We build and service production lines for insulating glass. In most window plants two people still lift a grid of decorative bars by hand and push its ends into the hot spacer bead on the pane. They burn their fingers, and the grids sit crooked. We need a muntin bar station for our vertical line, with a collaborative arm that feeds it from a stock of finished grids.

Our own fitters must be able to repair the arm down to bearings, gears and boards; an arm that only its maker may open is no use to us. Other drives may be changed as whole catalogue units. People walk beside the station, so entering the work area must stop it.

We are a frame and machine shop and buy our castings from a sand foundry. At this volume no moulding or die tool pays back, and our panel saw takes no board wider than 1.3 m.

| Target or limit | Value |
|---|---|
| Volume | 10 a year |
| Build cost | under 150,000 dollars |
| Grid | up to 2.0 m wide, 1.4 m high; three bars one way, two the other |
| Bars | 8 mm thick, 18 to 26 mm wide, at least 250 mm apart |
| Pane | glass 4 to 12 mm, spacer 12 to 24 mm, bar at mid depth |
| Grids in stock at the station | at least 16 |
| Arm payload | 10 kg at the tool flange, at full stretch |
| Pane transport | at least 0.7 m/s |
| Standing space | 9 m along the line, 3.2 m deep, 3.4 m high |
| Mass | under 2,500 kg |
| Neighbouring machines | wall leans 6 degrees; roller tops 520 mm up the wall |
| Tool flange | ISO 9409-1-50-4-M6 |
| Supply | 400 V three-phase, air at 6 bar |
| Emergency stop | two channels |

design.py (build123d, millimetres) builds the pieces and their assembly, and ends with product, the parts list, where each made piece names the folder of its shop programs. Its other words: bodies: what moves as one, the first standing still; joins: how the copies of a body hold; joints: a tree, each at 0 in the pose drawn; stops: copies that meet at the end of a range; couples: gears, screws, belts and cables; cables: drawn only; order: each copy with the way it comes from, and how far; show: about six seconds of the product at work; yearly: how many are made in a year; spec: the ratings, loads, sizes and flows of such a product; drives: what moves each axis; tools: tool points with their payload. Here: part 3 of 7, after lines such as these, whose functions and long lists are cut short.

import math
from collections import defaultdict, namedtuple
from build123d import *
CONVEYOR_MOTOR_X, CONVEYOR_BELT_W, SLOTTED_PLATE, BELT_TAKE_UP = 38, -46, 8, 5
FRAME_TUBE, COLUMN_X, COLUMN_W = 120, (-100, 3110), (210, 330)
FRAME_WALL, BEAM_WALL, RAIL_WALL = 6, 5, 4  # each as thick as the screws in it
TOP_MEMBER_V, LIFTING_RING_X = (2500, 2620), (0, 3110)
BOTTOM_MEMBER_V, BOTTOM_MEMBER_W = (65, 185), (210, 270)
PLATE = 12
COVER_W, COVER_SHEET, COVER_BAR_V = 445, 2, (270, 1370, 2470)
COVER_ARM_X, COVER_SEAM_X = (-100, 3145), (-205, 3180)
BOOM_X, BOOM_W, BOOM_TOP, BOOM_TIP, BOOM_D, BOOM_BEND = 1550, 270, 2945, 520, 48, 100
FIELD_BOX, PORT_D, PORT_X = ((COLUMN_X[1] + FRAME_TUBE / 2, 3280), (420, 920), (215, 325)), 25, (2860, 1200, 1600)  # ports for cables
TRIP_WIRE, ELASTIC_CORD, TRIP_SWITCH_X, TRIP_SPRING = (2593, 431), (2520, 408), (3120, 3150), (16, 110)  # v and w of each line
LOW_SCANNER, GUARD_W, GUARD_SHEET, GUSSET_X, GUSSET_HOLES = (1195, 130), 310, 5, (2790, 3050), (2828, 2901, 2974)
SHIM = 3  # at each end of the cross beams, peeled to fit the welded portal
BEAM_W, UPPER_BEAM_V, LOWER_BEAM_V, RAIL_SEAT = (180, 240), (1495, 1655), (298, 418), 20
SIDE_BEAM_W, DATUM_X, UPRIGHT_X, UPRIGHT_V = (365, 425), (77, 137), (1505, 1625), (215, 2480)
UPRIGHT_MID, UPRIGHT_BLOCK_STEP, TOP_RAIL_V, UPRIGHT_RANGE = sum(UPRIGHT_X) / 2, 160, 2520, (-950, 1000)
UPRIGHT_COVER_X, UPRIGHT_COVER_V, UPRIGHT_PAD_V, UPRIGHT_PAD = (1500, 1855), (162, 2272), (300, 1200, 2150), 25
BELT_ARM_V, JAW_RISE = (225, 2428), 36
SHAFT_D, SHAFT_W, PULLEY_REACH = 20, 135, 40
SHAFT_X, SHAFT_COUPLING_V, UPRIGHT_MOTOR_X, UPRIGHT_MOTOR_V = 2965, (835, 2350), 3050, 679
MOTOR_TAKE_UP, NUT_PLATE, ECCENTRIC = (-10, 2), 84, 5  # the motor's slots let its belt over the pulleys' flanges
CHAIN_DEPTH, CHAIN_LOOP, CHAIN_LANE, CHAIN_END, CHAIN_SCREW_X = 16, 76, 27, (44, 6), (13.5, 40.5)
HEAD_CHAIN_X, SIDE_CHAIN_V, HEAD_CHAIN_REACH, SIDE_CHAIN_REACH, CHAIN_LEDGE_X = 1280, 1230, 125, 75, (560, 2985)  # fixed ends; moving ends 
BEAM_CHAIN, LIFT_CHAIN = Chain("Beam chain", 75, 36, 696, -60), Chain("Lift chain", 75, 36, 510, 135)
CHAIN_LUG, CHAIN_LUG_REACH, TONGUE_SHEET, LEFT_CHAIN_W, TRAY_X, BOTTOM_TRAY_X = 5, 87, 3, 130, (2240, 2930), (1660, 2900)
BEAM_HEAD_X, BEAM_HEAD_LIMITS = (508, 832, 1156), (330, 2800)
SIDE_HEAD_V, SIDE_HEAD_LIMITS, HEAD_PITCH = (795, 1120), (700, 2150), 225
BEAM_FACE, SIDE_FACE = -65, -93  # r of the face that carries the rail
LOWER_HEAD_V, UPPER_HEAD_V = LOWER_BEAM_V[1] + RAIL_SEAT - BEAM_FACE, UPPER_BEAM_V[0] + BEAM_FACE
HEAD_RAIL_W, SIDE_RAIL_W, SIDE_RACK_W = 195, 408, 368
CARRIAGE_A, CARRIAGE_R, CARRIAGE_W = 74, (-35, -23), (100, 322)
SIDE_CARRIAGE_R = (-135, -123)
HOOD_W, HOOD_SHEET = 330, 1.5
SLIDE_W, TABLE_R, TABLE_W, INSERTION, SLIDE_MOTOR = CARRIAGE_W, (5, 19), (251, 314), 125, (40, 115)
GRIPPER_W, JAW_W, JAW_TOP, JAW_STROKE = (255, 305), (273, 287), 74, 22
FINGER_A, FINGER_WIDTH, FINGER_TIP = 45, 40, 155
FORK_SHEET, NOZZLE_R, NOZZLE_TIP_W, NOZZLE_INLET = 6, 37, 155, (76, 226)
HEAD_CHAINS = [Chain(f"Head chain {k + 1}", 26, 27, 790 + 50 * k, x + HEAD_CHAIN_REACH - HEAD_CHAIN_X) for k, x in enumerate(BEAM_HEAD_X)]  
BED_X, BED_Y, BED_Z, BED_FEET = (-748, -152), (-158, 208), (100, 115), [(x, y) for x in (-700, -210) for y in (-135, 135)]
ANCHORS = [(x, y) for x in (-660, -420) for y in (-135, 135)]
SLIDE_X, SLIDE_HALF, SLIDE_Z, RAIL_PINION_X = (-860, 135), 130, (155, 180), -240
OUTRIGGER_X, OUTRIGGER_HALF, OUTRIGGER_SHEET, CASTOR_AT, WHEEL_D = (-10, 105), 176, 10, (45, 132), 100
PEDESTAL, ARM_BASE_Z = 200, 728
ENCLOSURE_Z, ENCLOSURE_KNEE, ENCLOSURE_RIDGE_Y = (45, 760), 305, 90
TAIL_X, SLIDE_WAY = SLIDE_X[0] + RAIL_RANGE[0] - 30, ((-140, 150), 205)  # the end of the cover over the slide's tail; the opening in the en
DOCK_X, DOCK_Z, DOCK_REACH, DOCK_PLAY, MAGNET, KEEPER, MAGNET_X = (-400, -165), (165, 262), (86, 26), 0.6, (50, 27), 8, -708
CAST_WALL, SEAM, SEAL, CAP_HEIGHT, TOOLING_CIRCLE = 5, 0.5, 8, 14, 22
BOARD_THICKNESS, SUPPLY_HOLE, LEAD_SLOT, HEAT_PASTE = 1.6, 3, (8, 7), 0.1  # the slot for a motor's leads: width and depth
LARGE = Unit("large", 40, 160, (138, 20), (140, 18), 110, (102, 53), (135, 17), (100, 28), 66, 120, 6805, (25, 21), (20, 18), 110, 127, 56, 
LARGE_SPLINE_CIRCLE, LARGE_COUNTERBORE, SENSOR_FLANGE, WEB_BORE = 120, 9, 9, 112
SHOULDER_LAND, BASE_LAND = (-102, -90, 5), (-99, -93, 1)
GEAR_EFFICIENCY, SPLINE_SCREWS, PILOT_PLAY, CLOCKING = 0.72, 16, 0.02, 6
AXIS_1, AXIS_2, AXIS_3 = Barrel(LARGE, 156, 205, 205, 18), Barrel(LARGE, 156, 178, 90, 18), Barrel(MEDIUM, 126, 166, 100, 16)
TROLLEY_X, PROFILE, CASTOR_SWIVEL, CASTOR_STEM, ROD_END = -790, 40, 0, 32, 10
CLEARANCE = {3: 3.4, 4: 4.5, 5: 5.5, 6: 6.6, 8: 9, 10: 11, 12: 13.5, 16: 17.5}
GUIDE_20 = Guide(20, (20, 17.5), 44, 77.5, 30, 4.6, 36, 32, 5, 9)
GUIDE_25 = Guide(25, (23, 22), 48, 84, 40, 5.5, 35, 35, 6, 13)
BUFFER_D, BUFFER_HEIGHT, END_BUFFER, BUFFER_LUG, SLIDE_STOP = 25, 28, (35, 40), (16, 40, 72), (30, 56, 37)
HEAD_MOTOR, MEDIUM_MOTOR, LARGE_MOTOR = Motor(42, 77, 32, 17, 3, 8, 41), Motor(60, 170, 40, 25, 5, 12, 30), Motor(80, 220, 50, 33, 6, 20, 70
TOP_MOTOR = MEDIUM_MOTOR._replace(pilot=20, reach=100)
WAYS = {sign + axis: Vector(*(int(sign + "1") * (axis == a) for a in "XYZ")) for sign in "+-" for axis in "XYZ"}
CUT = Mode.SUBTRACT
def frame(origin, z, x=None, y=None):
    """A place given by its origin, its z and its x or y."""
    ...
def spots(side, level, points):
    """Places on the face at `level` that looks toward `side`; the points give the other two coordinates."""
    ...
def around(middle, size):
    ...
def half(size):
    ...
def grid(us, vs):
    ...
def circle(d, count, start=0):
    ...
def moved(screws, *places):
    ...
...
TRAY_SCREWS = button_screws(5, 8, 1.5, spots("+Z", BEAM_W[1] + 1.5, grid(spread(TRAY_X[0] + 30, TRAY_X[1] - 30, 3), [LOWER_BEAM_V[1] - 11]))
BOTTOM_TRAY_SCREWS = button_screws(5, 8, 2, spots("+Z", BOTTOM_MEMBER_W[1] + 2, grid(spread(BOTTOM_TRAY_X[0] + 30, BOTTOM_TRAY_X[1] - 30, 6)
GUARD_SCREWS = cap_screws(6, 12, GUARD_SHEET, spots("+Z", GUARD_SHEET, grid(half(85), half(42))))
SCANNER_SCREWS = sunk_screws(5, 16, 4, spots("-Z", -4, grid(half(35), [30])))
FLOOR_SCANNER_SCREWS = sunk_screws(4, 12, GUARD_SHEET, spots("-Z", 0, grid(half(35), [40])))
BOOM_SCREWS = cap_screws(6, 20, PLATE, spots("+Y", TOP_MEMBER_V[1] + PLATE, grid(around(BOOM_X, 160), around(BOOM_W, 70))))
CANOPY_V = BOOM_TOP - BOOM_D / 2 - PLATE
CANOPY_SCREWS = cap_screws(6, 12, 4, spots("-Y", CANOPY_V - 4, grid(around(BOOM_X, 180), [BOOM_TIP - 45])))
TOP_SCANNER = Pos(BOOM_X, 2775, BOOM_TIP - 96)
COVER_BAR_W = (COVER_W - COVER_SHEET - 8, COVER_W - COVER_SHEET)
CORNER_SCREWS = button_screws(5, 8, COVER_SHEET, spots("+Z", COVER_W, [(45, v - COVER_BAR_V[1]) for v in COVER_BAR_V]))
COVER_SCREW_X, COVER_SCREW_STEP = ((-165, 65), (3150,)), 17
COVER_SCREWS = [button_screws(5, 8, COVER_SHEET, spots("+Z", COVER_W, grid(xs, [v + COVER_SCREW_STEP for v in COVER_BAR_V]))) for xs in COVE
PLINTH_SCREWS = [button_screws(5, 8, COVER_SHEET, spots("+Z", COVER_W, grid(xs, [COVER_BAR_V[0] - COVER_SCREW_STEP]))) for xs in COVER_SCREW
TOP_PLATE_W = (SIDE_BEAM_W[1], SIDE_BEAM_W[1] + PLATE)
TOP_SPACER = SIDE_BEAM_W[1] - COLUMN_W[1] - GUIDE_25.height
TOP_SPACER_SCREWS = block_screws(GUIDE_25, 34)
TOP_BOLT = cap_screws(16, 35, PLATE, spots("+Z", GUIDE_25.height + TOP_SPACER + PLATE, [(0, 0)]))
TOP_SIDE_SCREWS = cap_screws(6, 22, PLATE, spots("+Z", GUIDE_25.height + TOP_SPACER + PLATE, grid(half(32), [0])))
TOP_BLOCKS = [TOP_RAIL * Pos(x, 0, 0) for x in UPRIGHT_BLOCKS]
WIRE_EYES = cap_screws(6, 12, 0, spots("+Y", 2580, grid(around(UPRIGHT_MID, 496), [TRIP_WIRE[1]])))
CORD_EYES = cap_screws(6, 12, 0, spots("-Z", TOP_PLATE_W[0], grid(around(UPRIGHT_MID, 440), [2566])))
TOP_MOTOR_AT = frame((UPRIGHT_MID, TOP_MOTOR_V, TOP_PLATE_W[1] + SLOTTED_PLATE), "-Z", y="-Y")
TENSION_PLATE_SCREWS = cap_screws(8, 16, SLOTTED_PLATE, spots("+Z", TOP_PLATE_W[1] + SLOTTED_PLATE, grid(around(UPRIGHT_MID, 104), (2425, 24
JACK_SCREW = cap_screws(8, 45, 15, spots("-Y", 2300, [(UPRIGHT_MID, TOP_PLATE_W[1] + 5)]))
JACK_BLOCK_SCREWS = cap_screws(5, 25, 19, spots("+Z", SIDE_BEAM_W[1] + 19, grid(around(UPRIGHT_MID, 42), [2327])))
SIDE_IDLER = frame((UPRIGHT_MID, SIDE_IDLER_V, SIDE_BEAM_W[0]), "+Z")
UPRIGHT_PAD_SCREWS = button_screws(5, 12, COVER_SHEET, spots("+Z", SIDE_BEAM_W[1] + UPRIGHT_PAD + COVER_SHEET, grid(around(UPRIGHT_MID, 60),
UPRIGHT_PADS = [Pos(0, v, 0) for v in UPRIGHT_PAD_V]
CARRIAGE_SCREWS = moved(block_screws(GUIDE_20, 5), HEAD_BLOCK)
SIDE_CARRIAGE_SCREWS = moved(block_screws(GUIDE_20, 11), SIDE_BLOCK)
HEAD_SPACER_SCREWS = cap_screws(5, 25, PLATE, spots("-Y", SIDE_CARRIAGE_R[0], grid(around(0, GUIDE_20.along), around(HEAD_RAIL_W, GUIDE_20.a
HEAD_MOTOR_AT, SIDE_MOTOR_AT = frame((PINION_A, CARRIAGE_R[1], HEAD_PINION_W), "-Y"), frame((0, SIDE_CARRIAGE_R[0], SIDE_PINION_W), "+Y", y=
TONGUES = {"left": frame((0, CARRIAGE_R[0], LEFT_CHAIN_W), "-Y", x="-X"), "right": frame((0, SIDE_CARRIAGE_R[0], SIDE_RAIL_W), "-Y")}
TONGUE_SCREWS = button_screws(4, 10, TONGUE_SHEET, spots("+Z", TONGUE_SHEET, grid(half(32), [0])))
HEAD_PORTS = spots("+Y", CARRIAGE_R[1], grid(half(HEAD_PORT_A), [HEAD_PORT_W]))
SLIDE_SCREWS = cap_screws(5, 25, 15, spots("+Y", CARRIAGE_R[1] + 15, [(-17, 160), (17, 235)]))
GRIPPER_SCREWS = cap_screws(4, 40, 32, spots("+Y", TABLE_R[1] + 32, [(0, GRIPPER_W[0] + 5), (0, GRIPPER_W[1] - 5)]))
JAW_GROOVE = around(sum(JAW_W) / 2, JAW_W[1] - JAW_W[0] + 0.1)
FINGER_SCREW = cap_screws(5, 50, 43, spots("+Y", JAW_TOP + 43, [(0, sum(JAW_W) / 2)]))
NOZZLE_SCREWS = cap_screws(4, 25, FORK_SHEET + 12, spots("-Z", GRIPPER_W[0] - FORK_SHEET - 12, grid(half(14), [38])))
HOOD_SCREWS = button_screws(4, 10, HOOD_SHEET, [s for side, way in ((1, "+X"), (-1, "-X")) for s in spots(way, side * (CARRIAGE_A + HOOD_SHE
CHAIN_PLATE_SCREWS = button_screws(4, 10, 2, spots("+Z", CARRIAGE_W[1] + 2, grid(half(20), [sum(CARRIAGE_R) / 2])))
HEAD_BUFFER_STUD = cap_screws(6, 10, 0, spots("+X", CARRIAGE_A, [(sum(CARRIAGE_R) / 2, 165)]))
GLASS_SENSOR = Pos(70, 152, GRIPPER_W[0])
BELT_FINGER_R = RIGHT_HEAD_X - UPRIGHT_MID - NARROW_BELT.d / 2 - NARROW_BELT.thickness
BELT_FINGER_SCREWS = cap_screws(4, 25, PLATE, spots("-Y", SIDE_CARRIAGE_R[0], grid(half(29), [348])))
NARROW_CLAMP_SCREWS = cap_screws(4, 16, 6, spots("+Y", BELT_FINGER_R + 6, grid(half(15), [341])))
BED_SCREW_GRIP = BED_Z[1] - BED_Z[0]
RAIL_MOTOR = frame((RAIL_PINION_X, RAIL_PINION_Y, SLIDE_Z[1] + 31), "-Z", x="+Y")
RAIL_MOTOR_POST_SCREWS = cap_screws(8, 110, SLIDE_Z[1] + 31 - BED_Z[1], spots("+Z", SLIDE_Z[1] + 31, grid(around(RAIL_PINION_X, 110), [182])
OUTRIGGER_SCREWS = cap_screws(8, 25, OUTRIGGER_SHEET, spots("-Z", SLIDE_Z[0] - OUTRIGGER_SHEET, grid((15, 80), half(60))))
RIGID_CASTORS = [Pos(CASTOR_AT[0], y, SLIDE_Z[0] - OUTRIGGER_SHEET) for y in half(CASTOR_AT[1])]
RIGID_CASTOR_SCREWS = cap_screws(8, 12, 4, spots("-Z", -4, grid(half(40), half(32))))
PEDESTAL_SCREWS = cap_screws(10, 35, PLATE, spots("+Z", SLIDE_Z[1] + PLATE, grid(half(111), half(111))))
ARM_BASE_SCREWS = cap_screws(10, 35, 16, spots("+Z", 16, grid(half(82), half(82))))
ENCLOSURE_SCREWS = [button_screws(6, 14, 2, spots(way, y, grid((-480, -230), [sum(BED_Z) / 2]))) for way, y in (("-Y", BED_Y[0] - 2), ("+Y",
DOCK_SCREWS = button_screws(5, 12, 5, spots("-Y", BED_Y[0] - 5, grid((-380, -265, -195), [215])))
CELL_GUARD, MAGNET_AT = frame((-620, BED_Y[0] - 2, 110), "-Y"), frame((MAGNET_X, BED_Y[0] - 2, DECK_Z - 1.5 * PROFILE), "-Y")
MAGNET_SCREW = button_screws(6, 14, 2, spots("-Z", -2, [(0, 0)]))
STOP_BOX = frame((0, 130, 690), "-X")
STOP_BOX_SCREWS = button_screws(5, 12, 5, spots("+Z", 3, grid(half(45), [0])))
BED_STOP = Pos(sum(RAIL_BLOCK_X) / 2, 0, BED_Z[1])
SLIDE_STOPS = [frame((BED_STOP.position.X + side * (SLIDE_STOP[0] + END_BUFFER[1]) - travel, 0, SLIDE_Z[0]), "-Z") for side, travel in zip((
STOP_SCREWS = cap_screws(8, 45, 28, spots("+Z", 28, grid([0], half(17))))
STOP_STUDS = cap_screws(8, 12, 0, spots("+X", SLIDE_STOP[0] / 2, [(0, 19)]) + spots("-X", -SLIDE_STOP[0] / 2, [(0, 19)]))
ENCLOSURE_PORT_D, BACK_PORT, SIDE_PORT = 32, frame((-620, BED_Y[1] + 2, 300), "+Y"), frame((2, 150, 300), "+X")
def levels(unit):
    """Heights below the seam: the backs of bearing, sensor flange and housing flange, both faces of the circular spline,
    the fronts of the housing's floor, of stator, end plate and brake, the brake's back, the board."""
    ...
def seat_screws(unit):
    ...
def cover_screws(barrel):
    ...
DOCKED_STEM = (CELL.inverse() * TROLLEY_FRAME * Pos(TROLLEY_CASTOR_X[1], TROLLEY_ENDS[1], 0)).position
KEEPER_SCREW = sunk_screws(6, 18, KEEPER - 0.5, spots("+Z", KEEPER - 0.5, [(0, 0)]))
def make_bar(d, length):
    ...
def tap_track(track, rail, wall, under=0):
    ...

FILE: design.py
def make_datum_beam():
    with BuildPart() as beam:
        tube("Y", (BOTTOM_MEMBER_V[1] - 70, TOP_MEMBER_V[0] + 70), DATUM_X, SIDE_BEAM_W, BEAM_WALL)
        tap_track(SIDE_TRACK, DATUM_RAIL, BEAM_WALL)
        tap(moved(rack_screws(SIDE_RACK), DATUM_RACK), BEAM_WALL)
        tap(CORD_ANCHORS[0], BEAM_WALL)
    return beam.part


def make_stub(length):
    with BuildPart() as stub:
        tube("Z", (0, length), half(20), half(20), 3)
        bore(spots("-Y", -20, [(0, length / 2)]), 6.5, 0, 3)  # vent
    return stub.part


def bracket_plate():
    prism("Z", (0, PLATE), [(-50, -30, 20), (50, -30, 20), (50, BRACKET_REACH), (-50, BRACKET_REACH)])


def make_bearing_bracket():
    with BuildPart() as bracket:
        bracket_plate()
        rod(SHAFT_D + 4, (0, PLATE), mode=CUT)
        tap(BEARING_SCREWS._replace(grip=10), PLATE)
    return bracket.part


def make_bearing_hanger():
    with BuildPart() as hanger:
        block(around(SHAFT_X, 100), (HANGER_BRACKET.position.Y - PLATE, TOP_MEMBER_V[0]), (COLUMN_W[0], COLUMN_W[0] + 20))
    return hanger.part


def make_idler_bracket():
    with BuildPart() as bracket:
        bracket_plate()
        rod(12.5, (0, PLATE), Pos(0, ECCENTRIC, 0), CUT)
    return bracket.part


def make_lift_motor_bracket():
    with BuildPart() as bracket:
        prism("Z", (0, PLATE), [(-50, -46, 8), (50, -46, 8), (50, BRACKET_REACH), (-50, BRACKET_REACH)])
        rod(LARGE_MOTOR.pilot + 0.5, (0, PLATE), mode=CUT)
        tap(motor_screws(LARGE_MOTOR), PLATE)
    return bracket.part


def make_upright_motor_bracket():
    """The motor hangs in slots, under a plate that a screw draws away from the shaft."""
    v, slide = (UPRIGHT_MOTOR_V, UPRIGHT_MOTOR_V + PLATE), Pos(sum(MOTOR_TAKE_UP) / 2, 0, 0)
    with BuildPart() as bracket:
        prism("Y", v, [(2925, 86, 10), (3150, 86, 10), (3150, COLUMN_W[0]), (3050, COLUMN_W[0]), (3030, 184), (2925, 184, 10)])
        for places, d in (([UPRIGHT_MOTOR], LARGE_MOTOR.pilot + 0.5), ([spot * Pos(0, 0, -8) * Rot(180, 0, 0) for spot in UPRIGHT_MOTOR_SCREWS.spots], CLEARANCE[8])):
            with BuildSketch(*[Plane((slide * place).position, WAYS["+X"], WAYS["+Y"]) for place in places]) as slots:
                SlotCenterToCenter(MOTOR_TAKE_UP[1] - MOTOR_TAKE_UP[0], d)
            extrude(slots.sketch, PLATE, mode=CUT)
        rod(SHAFT_D + 4, (0, PLATE), SHELF_BEARING, CUT)
        tap(moved(BEARING_SCREWS, SHELF_BEARING), PLATE)
    return bracket.part


def make_nut_plate():
    with BuildPart() as plate:
        prism("Y", (UPRIGHT_MOTOR_V + PLATE, UPRIGHT_MOTOR_V + 2 * PLATE), corners(around(UPRIGHT_MOTOR_X, NUT_PLATE), around(SHAFT_W, NUT_PLATE), 5))
        rod(LARGE_MOTOR.pilot, (PLATE, 2 * PLATE), UPRIGHT_MOTOR, CUT)
        tap(UPRIGHT_MOTOR_SCREWS, PLATE)
        tap(DRAW_SCREW)
    return plate.part


def make_draw_lug():
    with BuildPart() as lug:
        block(DRAW_LUG_X, (UPRIGHT_MOTOR_V + PLATE, UPRIGHT_MOTOR_V + PLATE + 16), around(SHAFT_W, 40))
        clear(DRAW_SCREW)
    return lug.part

def make_lifting_pad():
    with BuildPart() as pad:
        prism("Z", (0, 25), corners(half(55), half(40), 5))
        rod(16, (0, 25), mode=CUT)
    return pad.part


def make_lifting_ring():
    with BuildPart() as part:
        rod(16, (3, 25))
        turned([(0, 25), (24, 25), (24, 62), (13, 66), (13, 78), (0, 78)])
        with Locations(Pos(-40, 0, 46) * Rot(0, -10, 0)):
            Torus(34, 9)
    return part.part


def make_cover_bar(side):
    with BuildPart() as bar:
        prism("Z", COVER_BAR_W, corners(((-275, 85), (3118, 3250))[side], half(32), 5))
        bore(spots("+Z", COVER_BAR_W[1], grid(COVER_SCREW_X[side], half(COVER_SCREW_STEP)) + [(COVER_SEAM_X[side] + (-45, 45)[side], 0)]), 5, 0, 8)
    return bar.part


def cover_section(side):
    w, seam = COVER_W - COVER_SHEET / 2, COVER_SEAM_X[side]
    return folded([(seam + 1, w), (135, w), (178, w - 43)] if side == 0 else [(seam - 1, w), (3112, w), (3062, w - 62)], COVER_SHEET)


def make_column_cover(side):
    with BuildPart() as cover:
        prism("Y", (COVER_BAR_V[0] + 1, (2625, 2610)[side]), cover_section(side))
        if side == 0:
            prism("Z", (390, COVER_W), [(45, 2625), (128, 2530), (128, 2505), (190, 2505), (190, 2625)], CUT)
        else:
            block((3040, 3116), (ELASTIC_CORD[0] - 20, 2610), (370, COVER_W), CUT)  # for the wire and the cord
        clear(COVER_SCREWS[side])
    return cover.part


def make_plinth_cover(side):
    with BuildPart() as cover:
        prism("Y", (110, COVER_BAR_V[0] - 1), cover_section(side))
        clear(PLINTH_SCREWS[side])
    return cover.part


def make_corner_cover():
    w = COVER_W - COVER_SHEET / 2
    with BuildPart() as cover:
        prism("Y", half(1260), folded([(1, w), (90, w, 4), (172, w - 78, 4), (172, 130)], COVER_SHEET))
        clear(CORNER_SCREWS)
    return cover.part


def make_cable_tray():
    """The lower chains roll out on it."""
    with BuildPart() as tray:
        block(TRAY_X, (LOWER_CHAIN.position.Y - 1.5 * CHAIN_LANE + 3, LOWER_BEAM_V[1] - 4), (BEAM_W[1], BEAM_W[1] + 1.5))
        clear(TRAY_SCREWS)
    return tray.part


def make_bottom_tray():
    """The upright beam's chain lies on it, and is fixed to the tab at its front."""
    x, middle, front = UPRIGHT_CHAIN.position
    v, w = middle - BEAM_CHAIN.width / 2 - 3, BOTTOM_MEMBER_W[1] + 1
    with BuildPart() as tray:
        prism("X", BOTTOM_TRAY_X, folded([(v - 28, w), (v, w), (v, front + 1), (middle + 20, front + 1)], 2))
        for span in ((BOTTOM_TRAY_X[0], x - 8), (x + 62, BOTTOM_TRAY_X[1])):
            block(span, (v - 2, middle + 20), (front - 6, front + 2), CUT)
        clear(BOTTOM_TRAY_SCREWS)
        clear(moved(chain_bolts(2), UPRIGHT_CHAIN))
    return tray.part


def make_scanner_block():
    """The upright beam's chain passes over it, behind the scanner."""
    with BuildPart() as part:
        block(around(LOW_SCANNER[0], 120), (BOTTOM_MEMBER_V[0] + 9, BOTTOM_MEMBER_V[0] + 34), (BOTTOM_MEMBER_W[1], GUARD_W - 8))
    return part.part


def make_scanner_plate():
    with BuildPart() as plate:
        prism("Z", (-8, 0), corners(half(100), half(60), 6))
        tap(GUARD_SCREWS, 8)
    return plate.part


def make_lift_chain_bracket():
    with BuildPart() as bracket:
        block((-5, 60), (-30, LIFT_CHAIN_AT.position.X - FIELD_BOX[0][0]), (-6, 0))
        clear(chain_bolts(6))
    return bracket.part


def make_scanner_guard():
    with BuildPart() as guard:
        prism("Y", half(70), folded([(-114, 60), (-114, GUARD_SHEET / 2), (114, GUARD_SHEET / 2), (114, 60)], GUARD_SHEET))
        clear(GUARD_SCREWS)
        clear(FLOOR_SCANNER_SCREWS)
    return guard.part


def make_floor_scanner():
    with BuildPart() as scanner:
        prism("Y", (15, 68), [(-56, GUARD_SHEET), (56, GUARD_SHEET), (56, 90, 45), (-56, 90, 45)])
        turned([(0, -58), (41, -58), (41, -48), (31, 15), (0, 15)], frame((0, 0, 48), "+Y"))
        block(half(16), (30, 56), (87.5, 90), CUT)  # display
        tap(FLOOR_SCANNER_SCREWS)
    return scanner.part


def make_top_scanner():
    with BuildPart() as scanner:
        prism("Z", (0, 72), [(-72, -90, 70), (72, -90, 70), (72, 90, 10), (-72, 90, 10)])
        tap(SCANNER_SCREWS)
    return scanner.part


def make_scanner_hood():
    with BuildPart() as hood:
        prism("Z", (72, 92), [(-56, -76, 54), (56, -76, 54), (56, 15, 8), (-56, 15, 8)])
        block((-2, 58), (15, 76), (72, 100))
        prism("Z", (90.5, 92), corners(half(28), (-38, 2), 4), CUT)  # display
        prism("Z", (98.5, 100), corners((8, 48), (32, 52), 3), CUT)  # cover of the configuration plug
    return hood.part


def make_boom():
    foot = TOP_MEMBER_V[1] + PLATE
    with BuildPart() as boom:
        with BuildLine():
            FilletPolyline((BOOM_X, foot, BOOM_W), (BOOM_X, BOOM_TOP, BOOM_W), (BOOM_X, BOOM_TOP, BOOM_TIP), radius=BOOM_BEND)
        with BuildSketch(Plane((BOOM_X, foot, BOOM_W), z_dir=WAYS["+Y"])):
            Circle(BOOM_D / 2)
            Circle(BOOM_D / 2 - 4, mode=CUT)
        sweep()
    return boom.part


def make_grommet(hole, bore_d, wall):
    """Its flange lies on z = 0, and its lip catches behind the wall."""
    r = hole / 2
    with BuildPart() as grommet:
        turned([(bore_d / 2, 2), (r + 3, 2), (r + 3, 0), (r, 0), (r, -wall), (r + 0.6, -wall), (r - 0.5, -wall - 2), (bore_d / 2, -wall - 2)])
    return grommet.part


def make_boom_plug():
    r = BOOM_D / 2
    with BuildPart() as plug:
        turned([(4, 3), (r - 2, 3), (r, 0), (r - 3.98, 0), (r - 3.98, -14), (r - 5, -15), (4, -15)])
    return plug.part


def make_boom_foot():
    with BuildPart() as foot:
        prism("Y", (TOP_MEMBER_V[1], TOP_MEMBER_V[1] + PLATE), corners(around(BOOM_X, 200), around(BOOM_W, 100), 10))
        clear(BOOM_SCREWS)
        bore([BOOM_PORT], PORT_D + 9, -PLATE, 0)
    return foot.part


def make_boom_pad():
    with BuildPart() as pad:
        prism("Y", (CANOPY_V, CANOPY_V + PLATE), corners(around(BOOM_X, 206), (BOOM_TIP - 85, BOOM_TIP - 5), 8))
        tap(CANOPY_SCREWS, PLATE)
    return pad.part


def make_scanner_canopy():
    back, top = BOOM_TIP - 98, CANOPY_V - 2
    with BuildPart() as canopy:
        prism("X", around(BOOM_X, 270), folded([(2770, back), (top, back), (top, BOOM_TIP), (top - 38, BOOM_TIP)], 4))
        for side in half(1):
            prism("Z", (back - 2, back + 2), [(BOOM_X + side * x, v) for x, v in ((70, 2770), (70, 2850), (135, 2850), (135, 2770))], CUT)
        bore(spots("+Z", BOOM_TIP + 2, grid(around(BOOM_X, 236), [top - 22])), 11, 0, 4)
        clear(CANOPY_SCREWS)
        clear(moved(SCANNER_SCREWS, TOP_SCANNER))
    return canopy.part


# ================================================================ beams
def make_upper_beam():
    with BuildPart() as beam:
        tube("X", (UPPER_ENDS[0].position.X + PLATE, UPPER_ENDS[1].position.X - PLATE), UPPER_BEAM_V, BEAM_W, BEAM_WALL)
        tap_track(HEAD_TRACK, UPPER_RAIL, BEAM_WALL)
        for screws in (moved(rack_screws(HEAD_RACK), UPPER_RACK), moved(CHAIN_SCREWS, *UPPER_LANES), moved(LEDGE_ROW, UPPER_CHAIN), TRIM_SCREWS):
            tap(screws, BEAM_WALL)
        bore([UPPER_PORT], PORT_D, 0, BEAM_WALL)
    return beam.part


def make_upper_end_plate():
    with BuildPart() as plate:
        prism("X", (0, PLATE), corners(half(92), (BEAM_W[0], 315), 5))
        clear(UPPER_END_SCREWS)
        bore([END_PORT], PORT_D, 0, PLATE)
    return plate.part


def make_shim():
    """Lies under two screws."""
    with BuildPart() as shim:
        prism("X", (-SHIM, 0), corners(half(15), half(30), 4))
        bore(spots("+X", 0, grid([0], around(0, GUIDE_25.across))), CLEARANCE[6], 0, SHIM)
    return shim.part


def make_chain_ledge():
    """The chains of a beam lie on it."""
    v = -1.5 * CHAIN_LANE - 1
    with BuildPart() as ledge:
        prism("X", [x - HEAD_CHAIN_X for x in CHAIN_LEDGE_X], folded([(v - 21, 1), (v, 1), (v, CHAIN_LOOP - 8)], 2))
        clear(LEDGE_ROW)
    return ledge.part


def make_chain_lug():
    with BuildPart() as lug:
        block(around(CHAIN_END[0] / 2, 50), (-CHAIN_LUG_REACH, 33), (CHAIN_END[1], CHAIN_END[1] + CHAIN_LUG))
        tap(WIDE_END_SCREWS, CHAIN_LUG)
    return lug.part


def make_lift_arm():
    with BuildPart() as arm:
        prism("Z", (JAW_W_FACE, BEAM_W[0]), corners((-LIFT_ARM_REACH, 25), half(CLAMP_HALF), 5))
        tap(moved(CLAMP_SCREWS, UPPER_ENDS[0].inverse() * LIFT_CLAMPS[0]), PLATE)
    return arm.part


def make_trim_strip():
    with BuildPart() as strip:
        block((60, 2950), (1607, 1652), (BEAM_W[1], BEAM_W[1] + 6))
        clear(TRIM_SCREWS)
    return strip.part


def make_lower_beam():
    with BuildPart() as beam:
        tube("X", (LOWER_ENDS[0].position.X + PLATE, LOWER_ENDS[1].position.X - PLATE), LOWER_BEAM_V, BEAM_W, BEAM_WALL)
        tap_track(HEAD_TRACK, LOWER_RAIL, BEAM_WALL, RAIL_SEAT)
        for screws in (moved(rack_screws(HEAD_RACK, RAIL_SEAT), LOWER_RACK), moved(CHAIN_SCREWS, *LOWER_LANES), moved(LEDGE_ROW, LOWER_CHAIN), TRAY_SCREWS):
            tap(screws, BEAM_WALL)
        bore(LOWER_PORTS, PORT_D, 0, BEAM_WALL)
    return beam.part


def make_lower_end_plate():
    with BuildPart() as plate:
        prism("X", (0, PLATE), corners(half(66), (BEAM_W[0] - 6, 320), 5))
        clear(LOWER_END_SCREWS)
    return plate.part


def make_rail_seat():
    with BuildPart() as seat:
        block((HEAD_RACK[0], HEAD_RACK[1]), (LOWER_BEAM_V[1], LOWER_BEAM_V[1] + RAIL_SEAT), BEAM_W)
        clear(moved(rail_screws(HEAD_TRACK, RAIL_SEAT), LOWER_RAIL))
        clear(moved(rack_screws(HEAD_RACK, RAIL_SEAT), LOWER_RACK))
        tap(moved(stop_posts(HEAD_TRACK), LOWER_RAIL), RAIL_SEAT)
    return seat.part


def make_chain_block():
    x = LEFT_CHAIN.position.X
    with BuildPart() as part:
        block((x, x + 20), CHAIN_POST_V, (BEAM_W[0] - 60, BEAM_W[0]))
        tap(CHAIN_POST_SCREWS, 20)
    return part.part


def make_chain_post():
    """Holds the left heads' chains, in front of the thickest pane and behind the upper beam."""
    x, w = LEFT_CHAIN.position.X - 2.5, LEFT_CHAIN_W - 27.5
    with BuildPart() as post:
        prism("Y", (CHAIN_POST_V[0], SIDE_CHAIN_V + 60), folded([(x - 40, w), (x, w), (x, w + 57.5)], 5))
        clear(CHAIN_POST_SCREWS)
        clear(moved(chain_bolts(5), *LEFT_LANES))
    return post.part


def make_chain_bar():
    """Reaches from a pad of the upright beam over the right heads."""
    w = SIDE_RAIL_W + CHAIN_LANE + 1
    with BuildPart() as bar:
        block((UPRIGHT_MID + 45, RIGHT_CHAIN.position.X + 6), around(UPRIGHT_PAD_V[1], 40), (w, w + PLATE))
    return bar.part


def make_chain_seat():
    x = RIGHT_CHAIN.position.X
    with BuildPart() as seat:
        block((x, x + 6), (UPRIGHT_PAD_V[1] - 20, SIDE_CHAIN_V + 60), around(SIDE_RAIL_W, 2 * CHAIN_LANE + 2))
        clear(moved(chain_bolts(6), *RIGHT_LANES))
    return seat.part


def make_upright_beam():
    with BuildPart() as beam:
        tube("Y", UPRIGHT_V, UPRIGHT_X, SIDE_BEAM_W, BEAM_WALL)
        tap_track(SIDE_TRACK, UPRIGHT_RAIL, BEAM_WALL)
        tap(moved(rack_screws(SIDE_RACK), UPRIGHT_RACK), BEAM_WALL)
        tap(JACK_BLOCK_SCREWS, BEAM_WALL)
        rod(TOP_MOTOR.pilot + BELT_TAKE_UP, (0, 100), TOP_MOTOR_AT, CUT)
        rod(8.5, (0, SIDE_BEAM_W[1] - SIDE_BEAM_W[0]), SIDE_IDLER, CUT)
        bore([UPRIGHT_PORT], PORT_D, 0, BEAM_WALL)
    return beam.part


def make_top_plate():
    side = [(267, 2580), (267, 2450, 10), (113, 2355, 10)]
    with BuildPart() as plate:
        prism("Z", TOP_PLATE_W, [(UPRIGHT_MID + x, *rest) for x, *rest in side] + [(UPRIGHT_MID - x, *rest) for x, *rest in reversed(side)])
        clear(moved(TOP_BOLT, *TOP_BLOCKS))
        clear(moved(TOP_SIDE_SCREWS, *TOP_BLOCKS))
        rod(TOP_MOTOR.pilot + BELT_TAKE_UP, (0, 100), TOP_MOTOR_AT, CUT)
        tap(TENSION_PLATE_SCREWS, PLATE)
        bore(spots("+Z", TOP_PLATE_W[1], [(UPRIGHT_MID + side * x, v) for side in half(1) for x, v in ((250, 2525), (250, 2465), (100, 2372))]), 6.5, 0, PLATE)
        tap(WIRE_EYES)
        tap(CORD_EYES, PLATE)
    return plate.part


def make_top_spacer():
    with BuildPart() as spacer:
        block(half(42), half(25), (GUIDE_25.height, GUIDE_25.height + TOP_SPACER))
        clear(TOP_SPACER_SCREWS, TOP_SPACER)
        tap(TOP_BOLT)
        tap(TOP_SIDE_SCREWS)
    return spacer.part


def make_foot_plate():
    v, end = BELT_ARM_V[0], UPRIGHT_BLOCK_STEP + GUIDE_25.length / 2
    side = [(end, BEAM_W[0], 5), (end, 275, 10), (50, SIDE_BEAM_W[0])]
    with BuildPart() as plate:
        prism("Y", (v, v + PLATE), [(UPRIGHT_MID + x, *rest) for x, *rest in side] + [(UPRIGHT_MID - x, *rest) for x, *rest in reversed(side)])
        clear(on_blocks(UPRIGHT_TRACK, BOTTOM_RAIL, PLATE))
        bore([FOOT_PORT], PORT_D, 0, PLATE)
    return plate.part


def make_belt_arm():
    with BuildPart() as arm:
        block(around(UPRIGHT_MID, 80), (BELT_ARM_V[1], BELT_ARM_V[1] + PLATE), (BEAM_W[0], SIDE_BEAM_W[0]))
    return arm.part


def make_belt_jaw():
    with BuildPart() as jaw:
        prism("Z", (-PLATE, 0), corners(half(CLAMP_HALF), half(JAW_RISE - 1), 3))
        tap(CLAMP_SCREWS, PLATE)
    return jaw.part


def make_cord_eye():
    with BuildPart() as eye:
        rod(6, (-12, 0))
        rod(12, (0, 5))
        with Locations(Pos(0, 0, 13) * Rot(0, 90, 0)):
            Torus(8.5, 3)
    return eye.part


def make_tension_plate():
    with BuildPart() as plate:
        prism("Z", (TOP_PLATE_W[1], TOP_PLATE_W[1] + SLOTTED_PLATE), corners(around(UPRIGHT_MID, 132), (2345, 2490), 10))
        rod(TOP_MOTOR.pilot + 0.5, (0, SLOTTED_PLATE), TOP_MOTOR_AT, CUT)
        tap(moved(motor_screws(TOP_MOTOR), TOP_MOTOR_AT), SLOTTED_PLATE)
        take_up_slots(TENSION_PLATE_SCREWS, 90)
    return plate.part


def make_jack_block():
    with BuildPart() as part:
        block(around(UPRIGHT_MID, 66), (2315, 2340), (SIDE_BEAM_W[1], SIDE_BEAM_W[1] + 25))
        clear(JACK_BLOCK_SCREWS, 6)
        tap(JACK_SCREW, 25)
    return part.part


def make_upright_pad():
    with BuildPart() as pad:
        block(around(UPRIGHT_MID, 90), half(20), (SIDE_BEAM_W[1], SIDE_BEAM_W[1] + UPRIGHT_PAD))
        tap(UPRIGHT_PAD_SCREWS)
    return pad.part


def make_upright_cover():
    left, right, w = UPRIGHT_COVER_X[0] + 1, UPRIGHT_COVER_X[1] - 1, SIDE_BEAM_W[1] + UPRIGHT_PAD + COVER_SHEET / 2
    with BuildPart() as cover:
        prism("Y", UPRIGHT_COVER_V, folded([(left, w - 44), (left, w, 4), (right, w, 4), (right, w - 44)], COVER_SHEET))
        clear(moved(UPRIGHT_PAD_SCREWS, *UPRIGHT_PADS))
    return cover.part


# ================================================================ heads
def make_head_carriage():
    with BuildPart() as carriage:
        prism("Y", CARRIAGE_R, corners(half(CARRIAGE_A), CARRIAGE_W, 4))
        clear(CARRIAGE_SCREWS, PLATE)
        rod(HEAD_MOTOR.pilot, (0, PLATE), HEAD_MOTOR_AT, CUT)
        tap(moved(motor_screws(HEAD_MOTOR), HEAD_MOTOR_AT), PLATE)
        tap(SLIDE_SCREWS, PLATE)
        tap(moved(TONGUE_SCREWS, TONGUES["left"]), PLATE)
        bore(HEAD_PORTS, 15, 0, PLATE)
        for screws in (HOOD_SCREWS, CHAIN_PLATE_SCREWS, HEAD_BUFFER_STUD):
            tap(screws)
    return carriage.part


def make_side_carriage():
    with BuildPart() as carriage:
        prism("Y", SIDE_CARRIAGE_R, corners(half(40), (168, 434), 4))
        clear(SIDE_CARRIAGE_SCREWS, 1)
        clear(HEAD_SPACER_SCREWS)
        clear(BELT_FINGER_SCREWS)
        rod(HEAD_MOTOR.pilot, (0, PLATE), SIDE_MOTOR_AT, CUT)
        tap(moved(motor_screws(HEAD_MOTOR), SIDE_MOTOR_AT), PLATE)
        tap(moved(TONGUE_SCREWS, TONGUES["right"]), PLATE)
    return carriage.part


def make_head_spacer():
    with BuildPart() as spacer:
        block(half(25), (SIDE_CARRIAGE_R[1], CARRIAGE_R[0]), around(HEAD_RAIL_W, 50))
        tap(HEAD_SPACER_SCREWS)
        tap(CARRIAGE_SCREWS)
    return spacer.part


def make_belt_finger():
    with BuildPart() as finger:
        block(half(38), (SIDE_CARRIAGE_R[1], BELT_FINGER_R), (334, 362))
        tap(BELT_FINGER_SCREWS)
        tap(NARROW_CLAMP_SCREWS)
    return finger.part


def make_head_buffer():
    length = HEAD_PITCH - 2 * CARRIAGE_A
    with BuildPart() as buffer:
        turned([(0, -10), (3, -10), (3, 0), (5, 0), (5, length - 12), (6, length - 12), (6, length), (0, length)])
    return buffer.part


def make_slide_body():
    """The ball screw runs under the table; its motor lies beside it, and drives it by a belt in the housing at the far end."""
    (size, length), r = SLIDE_MOTOR, CARRIAGE_R[1]
    with BuildPart() as body:
        block(half(24), (r, TABLE_R[1] - 1), SLIDE_W)
        block((-26 - size, 0), (r, r + size), (SLIDE_W[0], SLIDE_W[0] + 24))
        prism("Z", (SLIDE_W[0], SLIDE_W[0] + length), corners((-26 - size, -26), (r, r + size), 5))
        block(half(24), (TABLE_R[0], TABLE_R[1]), (TABLE_W[0] - INSERTION, TABLE_W[1]), CUT)
        clear(SLIDE_SCREWS, 15)
    return body.part


def make_slide_table():
    with BuildPart() as table:
        block(half(26), (TABLE_R[0] + 0.05, TABLE_R[1]), TABLE_W)
        tap(GRIPPER_SCREWS, 11)
    return table.part


def make_gripper_body():
    reach = FINGER_A + 8
    with BuildPart() as body:
        block(half(26), (TABLE_R[1], JAW_TOP - 16), GRIPPER_W)
        block(half(reach + 5), (JAW_TOP - 16, JAW_TOP - 6), around(sum(JAW_W) / 2, 22))
        block(half(reach), (JAW_TOP - 14, JAW_TOP), around(sum(JAW_W) / 2, JAW_W[1] - JAW_W[0] + 0.1), CUT)
        block(half(1), (JAW_TOP - 9.9, JAW_TOP - 6), around(sum(JAW_W) / 2, 22))
        clear(GRIPPER_SCREWS, 20)
        tap(NOZZLE_SCREWS)
    return body.part


def make_gripper_jaw():
    """Its rack runs beside that of the other jaw."""
    width = JAW_W[1] - JAW_W[0]
    with BuildPart() as jaw:
        block((JAW_STROKE + 1, FINGER_A + 8), (JAW_TOP - 10, JAW_TOP), around(0, width))
        block((-4, FINGER_A + 8), (JAW_TOP - 13.95, JAW_TOP - 10), (0.2, width / 2))
        rod(5, (-10, 0), frame((FINGER_A, JAW_TOP, 0), "+Y"), CUT)
    return jaw.part


def finger_blank():
    base, front, pad = JAW_TOP - 3, 302, 135
    with BuildPart() as blank:
        prism("X", around(0, FINGER_WIDTH), [(base, front), (FINGER_TIP, front, 12), (FINGER_TIP, pad, 3), (115, pad, 3), (100, 232, 20), (base, 258)])
    return blank.part


def make_finger():
    with BuildPart() as finger:
        add(finger_blank())
        block(around(0, FINGER_WIDTH), (0, JAW_TOP), JAW_GROOVE, CUT)
        clear(FINGER_SCREW, 40)
    return finger.part


def make_sensor_fork():
    side = [(24, 28), (24, 59), (73.5, 59, 3), (73.5, 160, 3), (66, 160, 3), (66, 69, 2)]
    with BuildPart() as fork:
        prism("Z", (GRIPPER_W[0] - FORK_SHEET, GRIPPER_W[0]), side + [(-a, *rest) for a, *rest in reversed(side)])
        clear(NOZZLE_SCREWS)
        rod(4, (-FORK_SHEET, 0), GLASS_SENSOR, CUT)
    return fork.part


def make_glass_sensor():
    """Measures the way to the glass, so that the slide stops at the bead's middle."""
    with BuildPart() as sensor:
        rod(4, (-18, 0))
        rod(7, (0, 22))
    return sensor.part

def make_bead_nozzle():
    """Blows the hot bead aside for the bar's end, without touching it."""
    back, inlet = GRIPPER_W[0] - FORK_SHEET, frame((0, *NOZZLE_INLET), "+Y")
    with BuildPart() as nozzle:
        prism("X", half(22), [(30, back), (68, back), (68, back - 12), (30, back - 12)])
        prism("X", half(8), [(30, back - 12), (68, back - 12), (68, 205), (44, NOZZLE_TIP_W), (30, NOZZLE_TIP_W)])
        turned([(0, -8), (2.2, -8), (2.2, -3), (2.6, -3), (2.2, 0), (0, 0)], inlet)  # barb for a 6 x 4 hose
        clear(NOZZLE_SCREWS)
        rod(5, (NOZZLE_TIP_W, NOZZLE_INLET[1] + 4), Pos(0, NOZZLE_R, 0), CUT)
        rod(2.4, (NOZZLE_R - NOZZLE_INLET[0], 0), inlet, CUT)
    return nozzle.part


def make_head_hood():
    side, w, t = CARRIAGE_A + HOOD_SHEET / 2, HOOD_W - HOOD_SHEET / 2, HOOD_SHEET
    with BuildPart() as hood:
        prism("Y", (BEAM_FACE, 42), folded([(-side, 225), (-side, w), (side, w), (side, 225)], t))
        prism("X", half(80), [(BEAM_FACE, 225), (-42, 225), (-42, 268), (BEAM_FACE, 280)], CUT)
        prism("X", half(CARRIAGE_A - 2), folded([(42, w), (50, w), (72, w - 22)], t))
        rod(30, (w - t, w + t), mode=CUT)
        clear(HOOD_SCREWS)
    return hood.part


def chain_plate(points, head, lanes):
    """One plate serves each head of a row: it has holes for the end of a chain in each lane."""
    prism("Z", (CARRIAGE_W[1], CARRIAGE_W[1] + 2), points)
    clear(CHAIN_PLATE_SCREWS)
    clear(moved(chain_end_screws(2), *[head.inverse() * chain_end(HEAD_CHAINS[0], lane) for lane in lanes]))


def make_upper_chain_plate():
    with BuildPart() as plate:
        chain_plate([(30, -21, 3), (-30, -21, 3), (-30, -62), (-55, -91), (-195, -91, 4), (-195, -178, 4), (-95, -178, 4), (-20, -95), (30, -45)], Pos(BEAM_HEAD_X[0], UPPER_HEAD_V, 0) * Rot(0, 0, 180), UPPER_LANES)
        bore(spots("+Z", CARRIAGE_W[1] + 2, grid([-178], (-120, -158))), 9, 0, 2)
    return plate.part


def make_lower_chain_plate():
    with BuildPart() as plate:
        chain_plate([(-30, -21, 3), (30, -21, 3), (30, -101, 3), (157, -101, 4), (157, -183, 4), (-65, -183, 4), (-65, -101, 4), (-30, -101, 3)], Pos(BEAM_HEAD_X[0], LOWER_HEAD_V, 0), LOWER_LANES)
        bore(spots("+Z", CARRIAGE_W[1] + 2, grid((-28, 56, 122), [-140])), 36, 0, 2)
    return plate.part


def make_chain_tongue():
    """Carries the end of a side head's chain in either lane; on the right it lies over the screws of the ball block."""
    end = SIDE_CHAIN_REACH + CHAIN_END[0]
    with BuildPart() as tongue:
        prism("Z", (0, TONGUE_SHEET), corners((-40, end), half(CHAIN_LANE), 4))
        clear(TONGUE_SCREWS)
        bore(spots("+Z", TONGUE_SHEET, grid(around(0, GUIDE_20.along), around(0, GUIDE_20.across))), 10, 0, TONGUE_SHEET)
        clear(moved(chain_end_screws(TONGUE_SHEET), *[frame((SIDE_CHAIN_REACH, y, TONGUE_SHEET + CHAIN_END[1]), "-Z") for y in around(0, CHAIN_LANE)]))
    return tongue.part


# ================================================================ rail unit of the arm
def make_rail_bed():
    with BuildPart() as bed:
        block(BED_X, BED_Y, BED_Z)
        bore(spots("+Z", BED_Z[1], BED_FEET), 16, 0, 15)
        bore(spots("+Z", BED_Z[1], ANCHORS), CLEARANCE[12], 0, 15)
        tap(moved(EARTH_SCREW, BED_EARTH), 15)
        for rail in ARM_RAILS:
            clear(on_blocks(ARM_TRACK, rail, BED_SCREW_GRIP))
        tap(RAIL_MOTOR_POST_SCREWS, 15)
        tap(moved(STOP_SCREWS, BED_STOP), 15)
        for screws in ENCLOSURE_SCREWS:
            tap(screws)
    return bed.part


def make_floor_anchor():
    """The end that is bonded into the floor is left out."""
    return make_bar(12, BED_Z[1] + 15)


def make_arm_slide():
    with BuildPart() as slide:
        block(SLIDE_X, half(SLIDE_HALF), SLIDE_Z)
        for rail in ARM_RAILS:
            tap_track(ARM_TRACK, rail, None)
        tap(moved(rack_screws(ARM_RACK), SLIDE_RACK))
        tap(PEDESTAL_SCREWS, 25)
        tap(OUTRIGGER_SCREWS, 25)
        tap(moved(STOP_SCREWS, *SLIDE_STOPS))
    return slide.part


def make_slide_stop():
    """One on the bed carries both buffers, and two under the slide meet them."""
    with BuildPart() as stop:
        block(around(0, SLIDE_STOP[0]), around(0, SLIDE_STOP[1]), (0, SLIDE_STOP[2]))
        clear(STOP_SCREWS, SLIDE_STOP[2] - STOP_SCREWS.grip)
        bore(STOP_STUDS.spots[:1], STOP_STUDS.m, 0, SLIDE_STOP[0])
    return stop.part


def make_rail_motor_plate():
    top = RAIL_MOTOR.position.Z
    with BuildPart() as plate:
        prism("Z", (top - 10, top), corners(around(RAIL_PINION_X, 140), (107, 198), 8))
        rod(MEDIUM_MOTOR.pilot + 0.5, (0, 10), RAIL_MOTOR, CUT)
        tap(moved(motor_screws(MEDIUM_MOTOR), RAIL_MOTOR), 10)
        clear(RAIL_MOTOR_POST_SCREWS)
    return plate.part


def make_outrigger():
    z, x = SLIDE_Z[0] - OUTRIGGER_SHEET / 2, OUTRIGGER_X[1] + 14
    with BuildPart() as outrigger:
        prism("Y", half(OUTRIGGER_HALF), folded([(OUTRIGGER_X[0], z), (x, z, 12), (x, 40)], OUTRIGGER_SHEET))
        prism("X", around(x, OUTRIGGER_SHEET), [(-150, 40), (-100, 85), (100, 85), (150, 40)], CUT)
        clear(OUTRIGGER_SCREWS)
        tap(moved(RIGID_CASTOR_SCREWS, *RIGID_CASTORS), OUTRIGGER_SHEET)
    return outrigger.part


RIGID_AXLE = WHEEL_D / 2 - SLIDE_Z[0] + OUTRIGGER_SHEET


def make_rigid_castor():
    with BuildPart() as fork:
        prism("Z", (-4, 0), corners(half(52), half(43), 8))
        for y in half(21):
            prism("Y", around(y, 3), [(-45, -4), (45, -4), (16, RIGID_AXLE - 14, 10), (-16, RIGID_AXLE - 14, 10)])
        rod(12, half(26), frame((0, 0, RIGID_AXLE), "+Y"))
        clear(RIGID_CASTOR_SCREWS)
    return fork.part


def make_wheel():
    r = WHEEL_D / 2
    with BuildPart() as wheel:
        turned([(6.05, -18), (14, -18), (14, -8), (r - 14, -8), (r - 14, -16), (r, -16, 7), (r, 16, 7), (r - 14, 16), (r - 14, 8), (14, 8), (14, 18), (6.05, 18)])
    return wheel.part


def make_pedestal_tube():
    with BuildPart() as part:
        tube("Z", (SLIDE_Z[1] + PLATE, ARM_BASE_Z - PLATE), around(0, PEDESTAL), around(0, PEDESTAL), 6)
    return part.part


def make_pedestal_foot():
    with BuildPart() as foot:
        prism("Z", (SLIDE_Z[1], SLIDE_Z[1] + PLATE), corners(half(126), half(126), 12))
        clear(PEDESTAL_SCREWS)
    return foot.part


def make_pedestal_top():
    with BuildPart() as top:
        prism("Z", (-PLATE, 0), corners(around(0, PEDESTAL + 14), around(0, PEDESTAL + 14), 12))
        rod(60, (-PLATE, 0), mode=CUT)
        tap(ARM_BASE_SCREWS, PLATE)
    return top.part


def enclosure_path(inset):
    front, back, top = BED_Y[0] - 2 + inset, BED_Y[1] + 2 - inset, ENCLOSURE_Z[1] - inset
    return [(front, ENCLOSURE_Z[0]), (front, ENCLOSURE_KNEE - inset / 4), (ENCLOSURE_RIDGE_Y + inset * 0.6, top), (back, top), (back, ENCLOSURE_Z[0])]


def slide_way(out, radius):
    (front, back), top = SLIDE_WAY
    return [(front - out, ENCLOSURE_Z[0]), (front - out, top + out, radius), (back + out, top + out, radius), (back + out, ENCLOSURE_Z[0])]


def make_tail_cover():
    with BuildPart() as cover:
        prism("X", (TAIL_X, BED_X[0] - 2), folded(slide_way(4, 2), 2))
    return cover.part


def make_tail_end():
    with BuildPart() as end:
        prism("X", (TAIL_X - 2, TAIL_X), slide_way(5, 4))
    return end.part


def make_stop_box():
    with BuildPart() as box:
        prism("Z", (0, 3), corners(half(53), half(12), 4))
        prism("Z", (0, 55), corners(half(35), half(35), 6))
        turned([(0, 55), (14, 55), (14, 70), (20, 70), (20, 80, 6), (0, 82)])
        clear(STOP_BOX_SCREWS)
    return box.part


def make_magnet():
    with BuildPart() as magnet:
        rod(MAGNET[0], (0, MAGNET[1]))
        tap(MAGNET_SCREW)
    return magnet.part


def make_keeper():
    with BuildPart() as keeper:
        rod(MAGNET[0], (0, KEEPER))
        clear(KEEPER_SCREW, 0.5)
    return keeper.part


def make_enclosure_front():
    path = enclosure_path(1)
    with BuildPart() as front:
        prism("X", BED_X, folded(path[:3] + [(BED_Y[1], path[3][1])], 2))
        clear(ENCLOSURE_SCREWS[0])
        for screws in (DOCK_SCREWS, moved(GUARD_SCREWS._replace(grip=GUARD_SHEET + 2), CELL_GUARD), moved(MAGNET_SCREW, MAGNET_AT)):
            clear(screws)
    return front.part


def make_enclosure_back():
    with BuildPart() as back:
        block(BED_X, (BED_Y[1], BED_Y[1] + 2), ENCLOSURE_Z)
        clear(ENCLOSURE_SCREWS[1])
        bore([BACK_PORT], ENCLOSURE_PORT_D, 0, 2)
    return back.part


def make_enclosure_side():
    vent = [(130 + 14 * i + 7 * (j % 2), 560 + 12 * j) for i in range(-4, 4) for j in range(-4, 5)]
    with BuildPart() as side:
        prism("X", (0, 2), enclosure_path(0))
        prism("X", (0, 2), slide_way(0, 10), CUT)
        clear(moved(STOP_BOX_SCREWS, STOP_BOX))
        bore(spots("+X", 2, [p for p in vent if math.dist(p, (130, 560)) < 50]), 9, 0, 2)
        bore([SIDE_PORT], ENCLOSURE_PORT_D, 0, 2)
    return side.part


def make_dock():
    """The flared slot takes the stem of a castor. The magnet then draws the trolley square and holds it, and its sensor tells the arm so."""
    y, (x, end, _), r = BED_Y[0] - 3.5, DOCKED_STEM, (CASTOR_STEM + DOCK_PLAY) / 2
    mouth = y - DOCK_REACH[0]
    with BuildPart() as dock:
        prism("X", DOCK_X, folded([(mouth, DOCK_Z[0]), (y, DOCK_Z[0]), (y, DOCK_Z[1]), (y - DOCK_REACH[1], DOCK_Z[1])], 3))
        prism("Z", around(DOCK_Z[0], 3), [(x - r - 20, mouth), (x + r + 20, mouth), (x + r, end - 10), (x + r, end), (x - r, end), (x - r, end - 10)], CUT)
        rod(2 * r, around(DOCK_Z[0], 3), Pos(x, end, 0), CUT)
        clear(DOCK_SCREWS)
    return dock.part


# ================================================================ arm: links
UPRIGHT_LIMB, SIDEWAYS_LIMB = frame((0, 0, 0), "+Y", x="+Z"), frame((0, 0, 0), "+X", x="+Z")
FORWARD_LIMB = frame((0, 0, 0), "-Y", x="+X")


def station(row, at):
    along, across, heading = row[:3]
    return at * Pos(along, across, 0) * Rot(0, 0, heading) * frame((0, 0, 0), "+X")


def limb(rows, at, wall=0):
    """A smooth body through elliptical stations on the parting plane `at`."""
    with BuildPart() as body:
        for row in rows:
            with BuildSketch(Plane(station(row, at))):
                with BuildLine():
                    Spline(*[((row[3] - wall) * u, (row[4] - wall) * v) for u, v in circle(2, 16)], periodic=True)
                make_face()
        loft()
    return body.part


def blend(body, radius, near):
    """Rounds the crease in which the limb meets the barrel or hub at that place."""
    lofted = body.faces().filter_by(GeomType.BSPLINE).edges()
    round_faces = ShapeList(face for face in body.faces() if face.geom_type not in (GeomType.BSPLINE, GeomType.PLANE))
    fillet([edge for edge in round_faces.edges() if edge in lofted and (edge.center() - near.position).length < 200], radius)


def barrel_profile(barrel, parting=None):
    """The outside of a barrel; it tapers both ways from `parting` if it is drawn along its axis."""
    r, end = barrel.d / 2, -barrel.length
    crown = [] if parting is None else [(r + 0.02 * max(parting, barrel.length - parting), -parting)]
    return [(0, 0), (r, 0), *crown, (r, end), (0, end)]


def web_room(room, land, stock=0):
    """Round a large unit: the bearing seat, the web that centres and holds the torque sensor, and the land that takes the motor's heat, with a room of that radius between them."""
    z, (back, front, flank), way = levels(LARGE), land, LARGE.housing / 2 + HEAT_PASTE
    seat, web, lean = (LARGE.bearing[0] + PILOT_PLAY) / 2 - stock, (WEB_BORE + PILOT_PLAY) / 2 - stock, stock * flank / (room - way)
    return [(0, stock), (seat, stock), (seat, z.bearing + stock), (web, z.bearing + stock), (web, z.shoulder - stock), (way - stock, z.shoulder - stock), (way - stock, z.shoulder - 5 + stock),
            (room, z.shoulder - 5 + way - room), (room, front + flank), (way - stock, front - lean), (way - stock, back + lean), (room, back - flank)]


def barrel_room(barrel, stock=0):
    """Bearing seat, shoulder, the neck that takes the motor's heat, the room round the motor and the rim for the cap. A large unit goes in through the rim, which is bored for it."""
    unit, end, shoulder = barrel.unit, -barrel.length, levels(barrel.unit).shoulder
    seat, neck, room, rim = (unit.bearing[0] + PILOT_PLAY) / 2 - stock, unit.housing / 2 + HEAT_PASTE, barrel.d / 2 - CAST_WALL, barrel.d / 2 - 10
    if unit is LARGE:
        return web_room(room, SHOULDER_LAND, stock) + [(room, end + 15), (rim - stock, end + 10 - stock), (rim - stock, end - stock), (0, end - stock)]
    return [(0, stock), (seat, stock), (seat, shoulder + stock), (neck - stock, shoulder + stock), (neck - stock, shoulder - 18 + stock), (room, shoulder - 18 + neck - room),
            (room, end + 20), (rim, end + 12), (rim, end - stock), (0, end - stock)]


def sleeve_room(barrel, depth, stock=0):
    """The bore that takes the output flange, its shoulder, and the cable way behind it."""
    d, height = barrel.unit.hub
    seat, way = (d + PILOT_PLAY) / 2 - stock, d / 2 - 6
    return [(0, -stock), (seat, -stock), (seat, height - stock), (way, height - stock), (way, depth), (0, depth)]


def hub_profile(barrel, height, radius, wall=0):
    """The rounded head of a limb behind a sleeve."""
    r, start = barrel.d / 2 - wall, barrel.unit.hub[1] + 6 if wall else SEAM
    return [(0, start), (r, start), (r, height - wall, radius - wall), (0, height - wall)]


def tooling_holes(sleeve, height, count):
    """Holes in a hub's crown hold the casting down while it is bored."""
    return [sleeve * Pos(x, y, height) for x, y in circle(TOOLING_CIRCLE, count)]


def neck_room(rows, at, barrel, seat):
    """The inside of a neck, which leaves the barrel's bearing seat and shoulder whole."""
    with BuildPart() as room:
        add(limb(rows, at, CAST_WALL))
        rod(barrel.d + 12, (levels(barrel.unit).shoulder - 22, 0), seat, CUT)
    return room.part


def finish_barrel(barrel, seat):
    tap(moved(seat_screws(barrel.unit), seat))
    tap(moved(cover_screws(barrel), seat))


def base_profile(above=0):
    r = AXIS_1.d / 2 + above
    return [(0, 16), (r + 12, 16), (r + 9, 150, 40), (r + 0.5, 185, 40), (r, AXIS_1.seam), (0, AXIS_1.seam)]
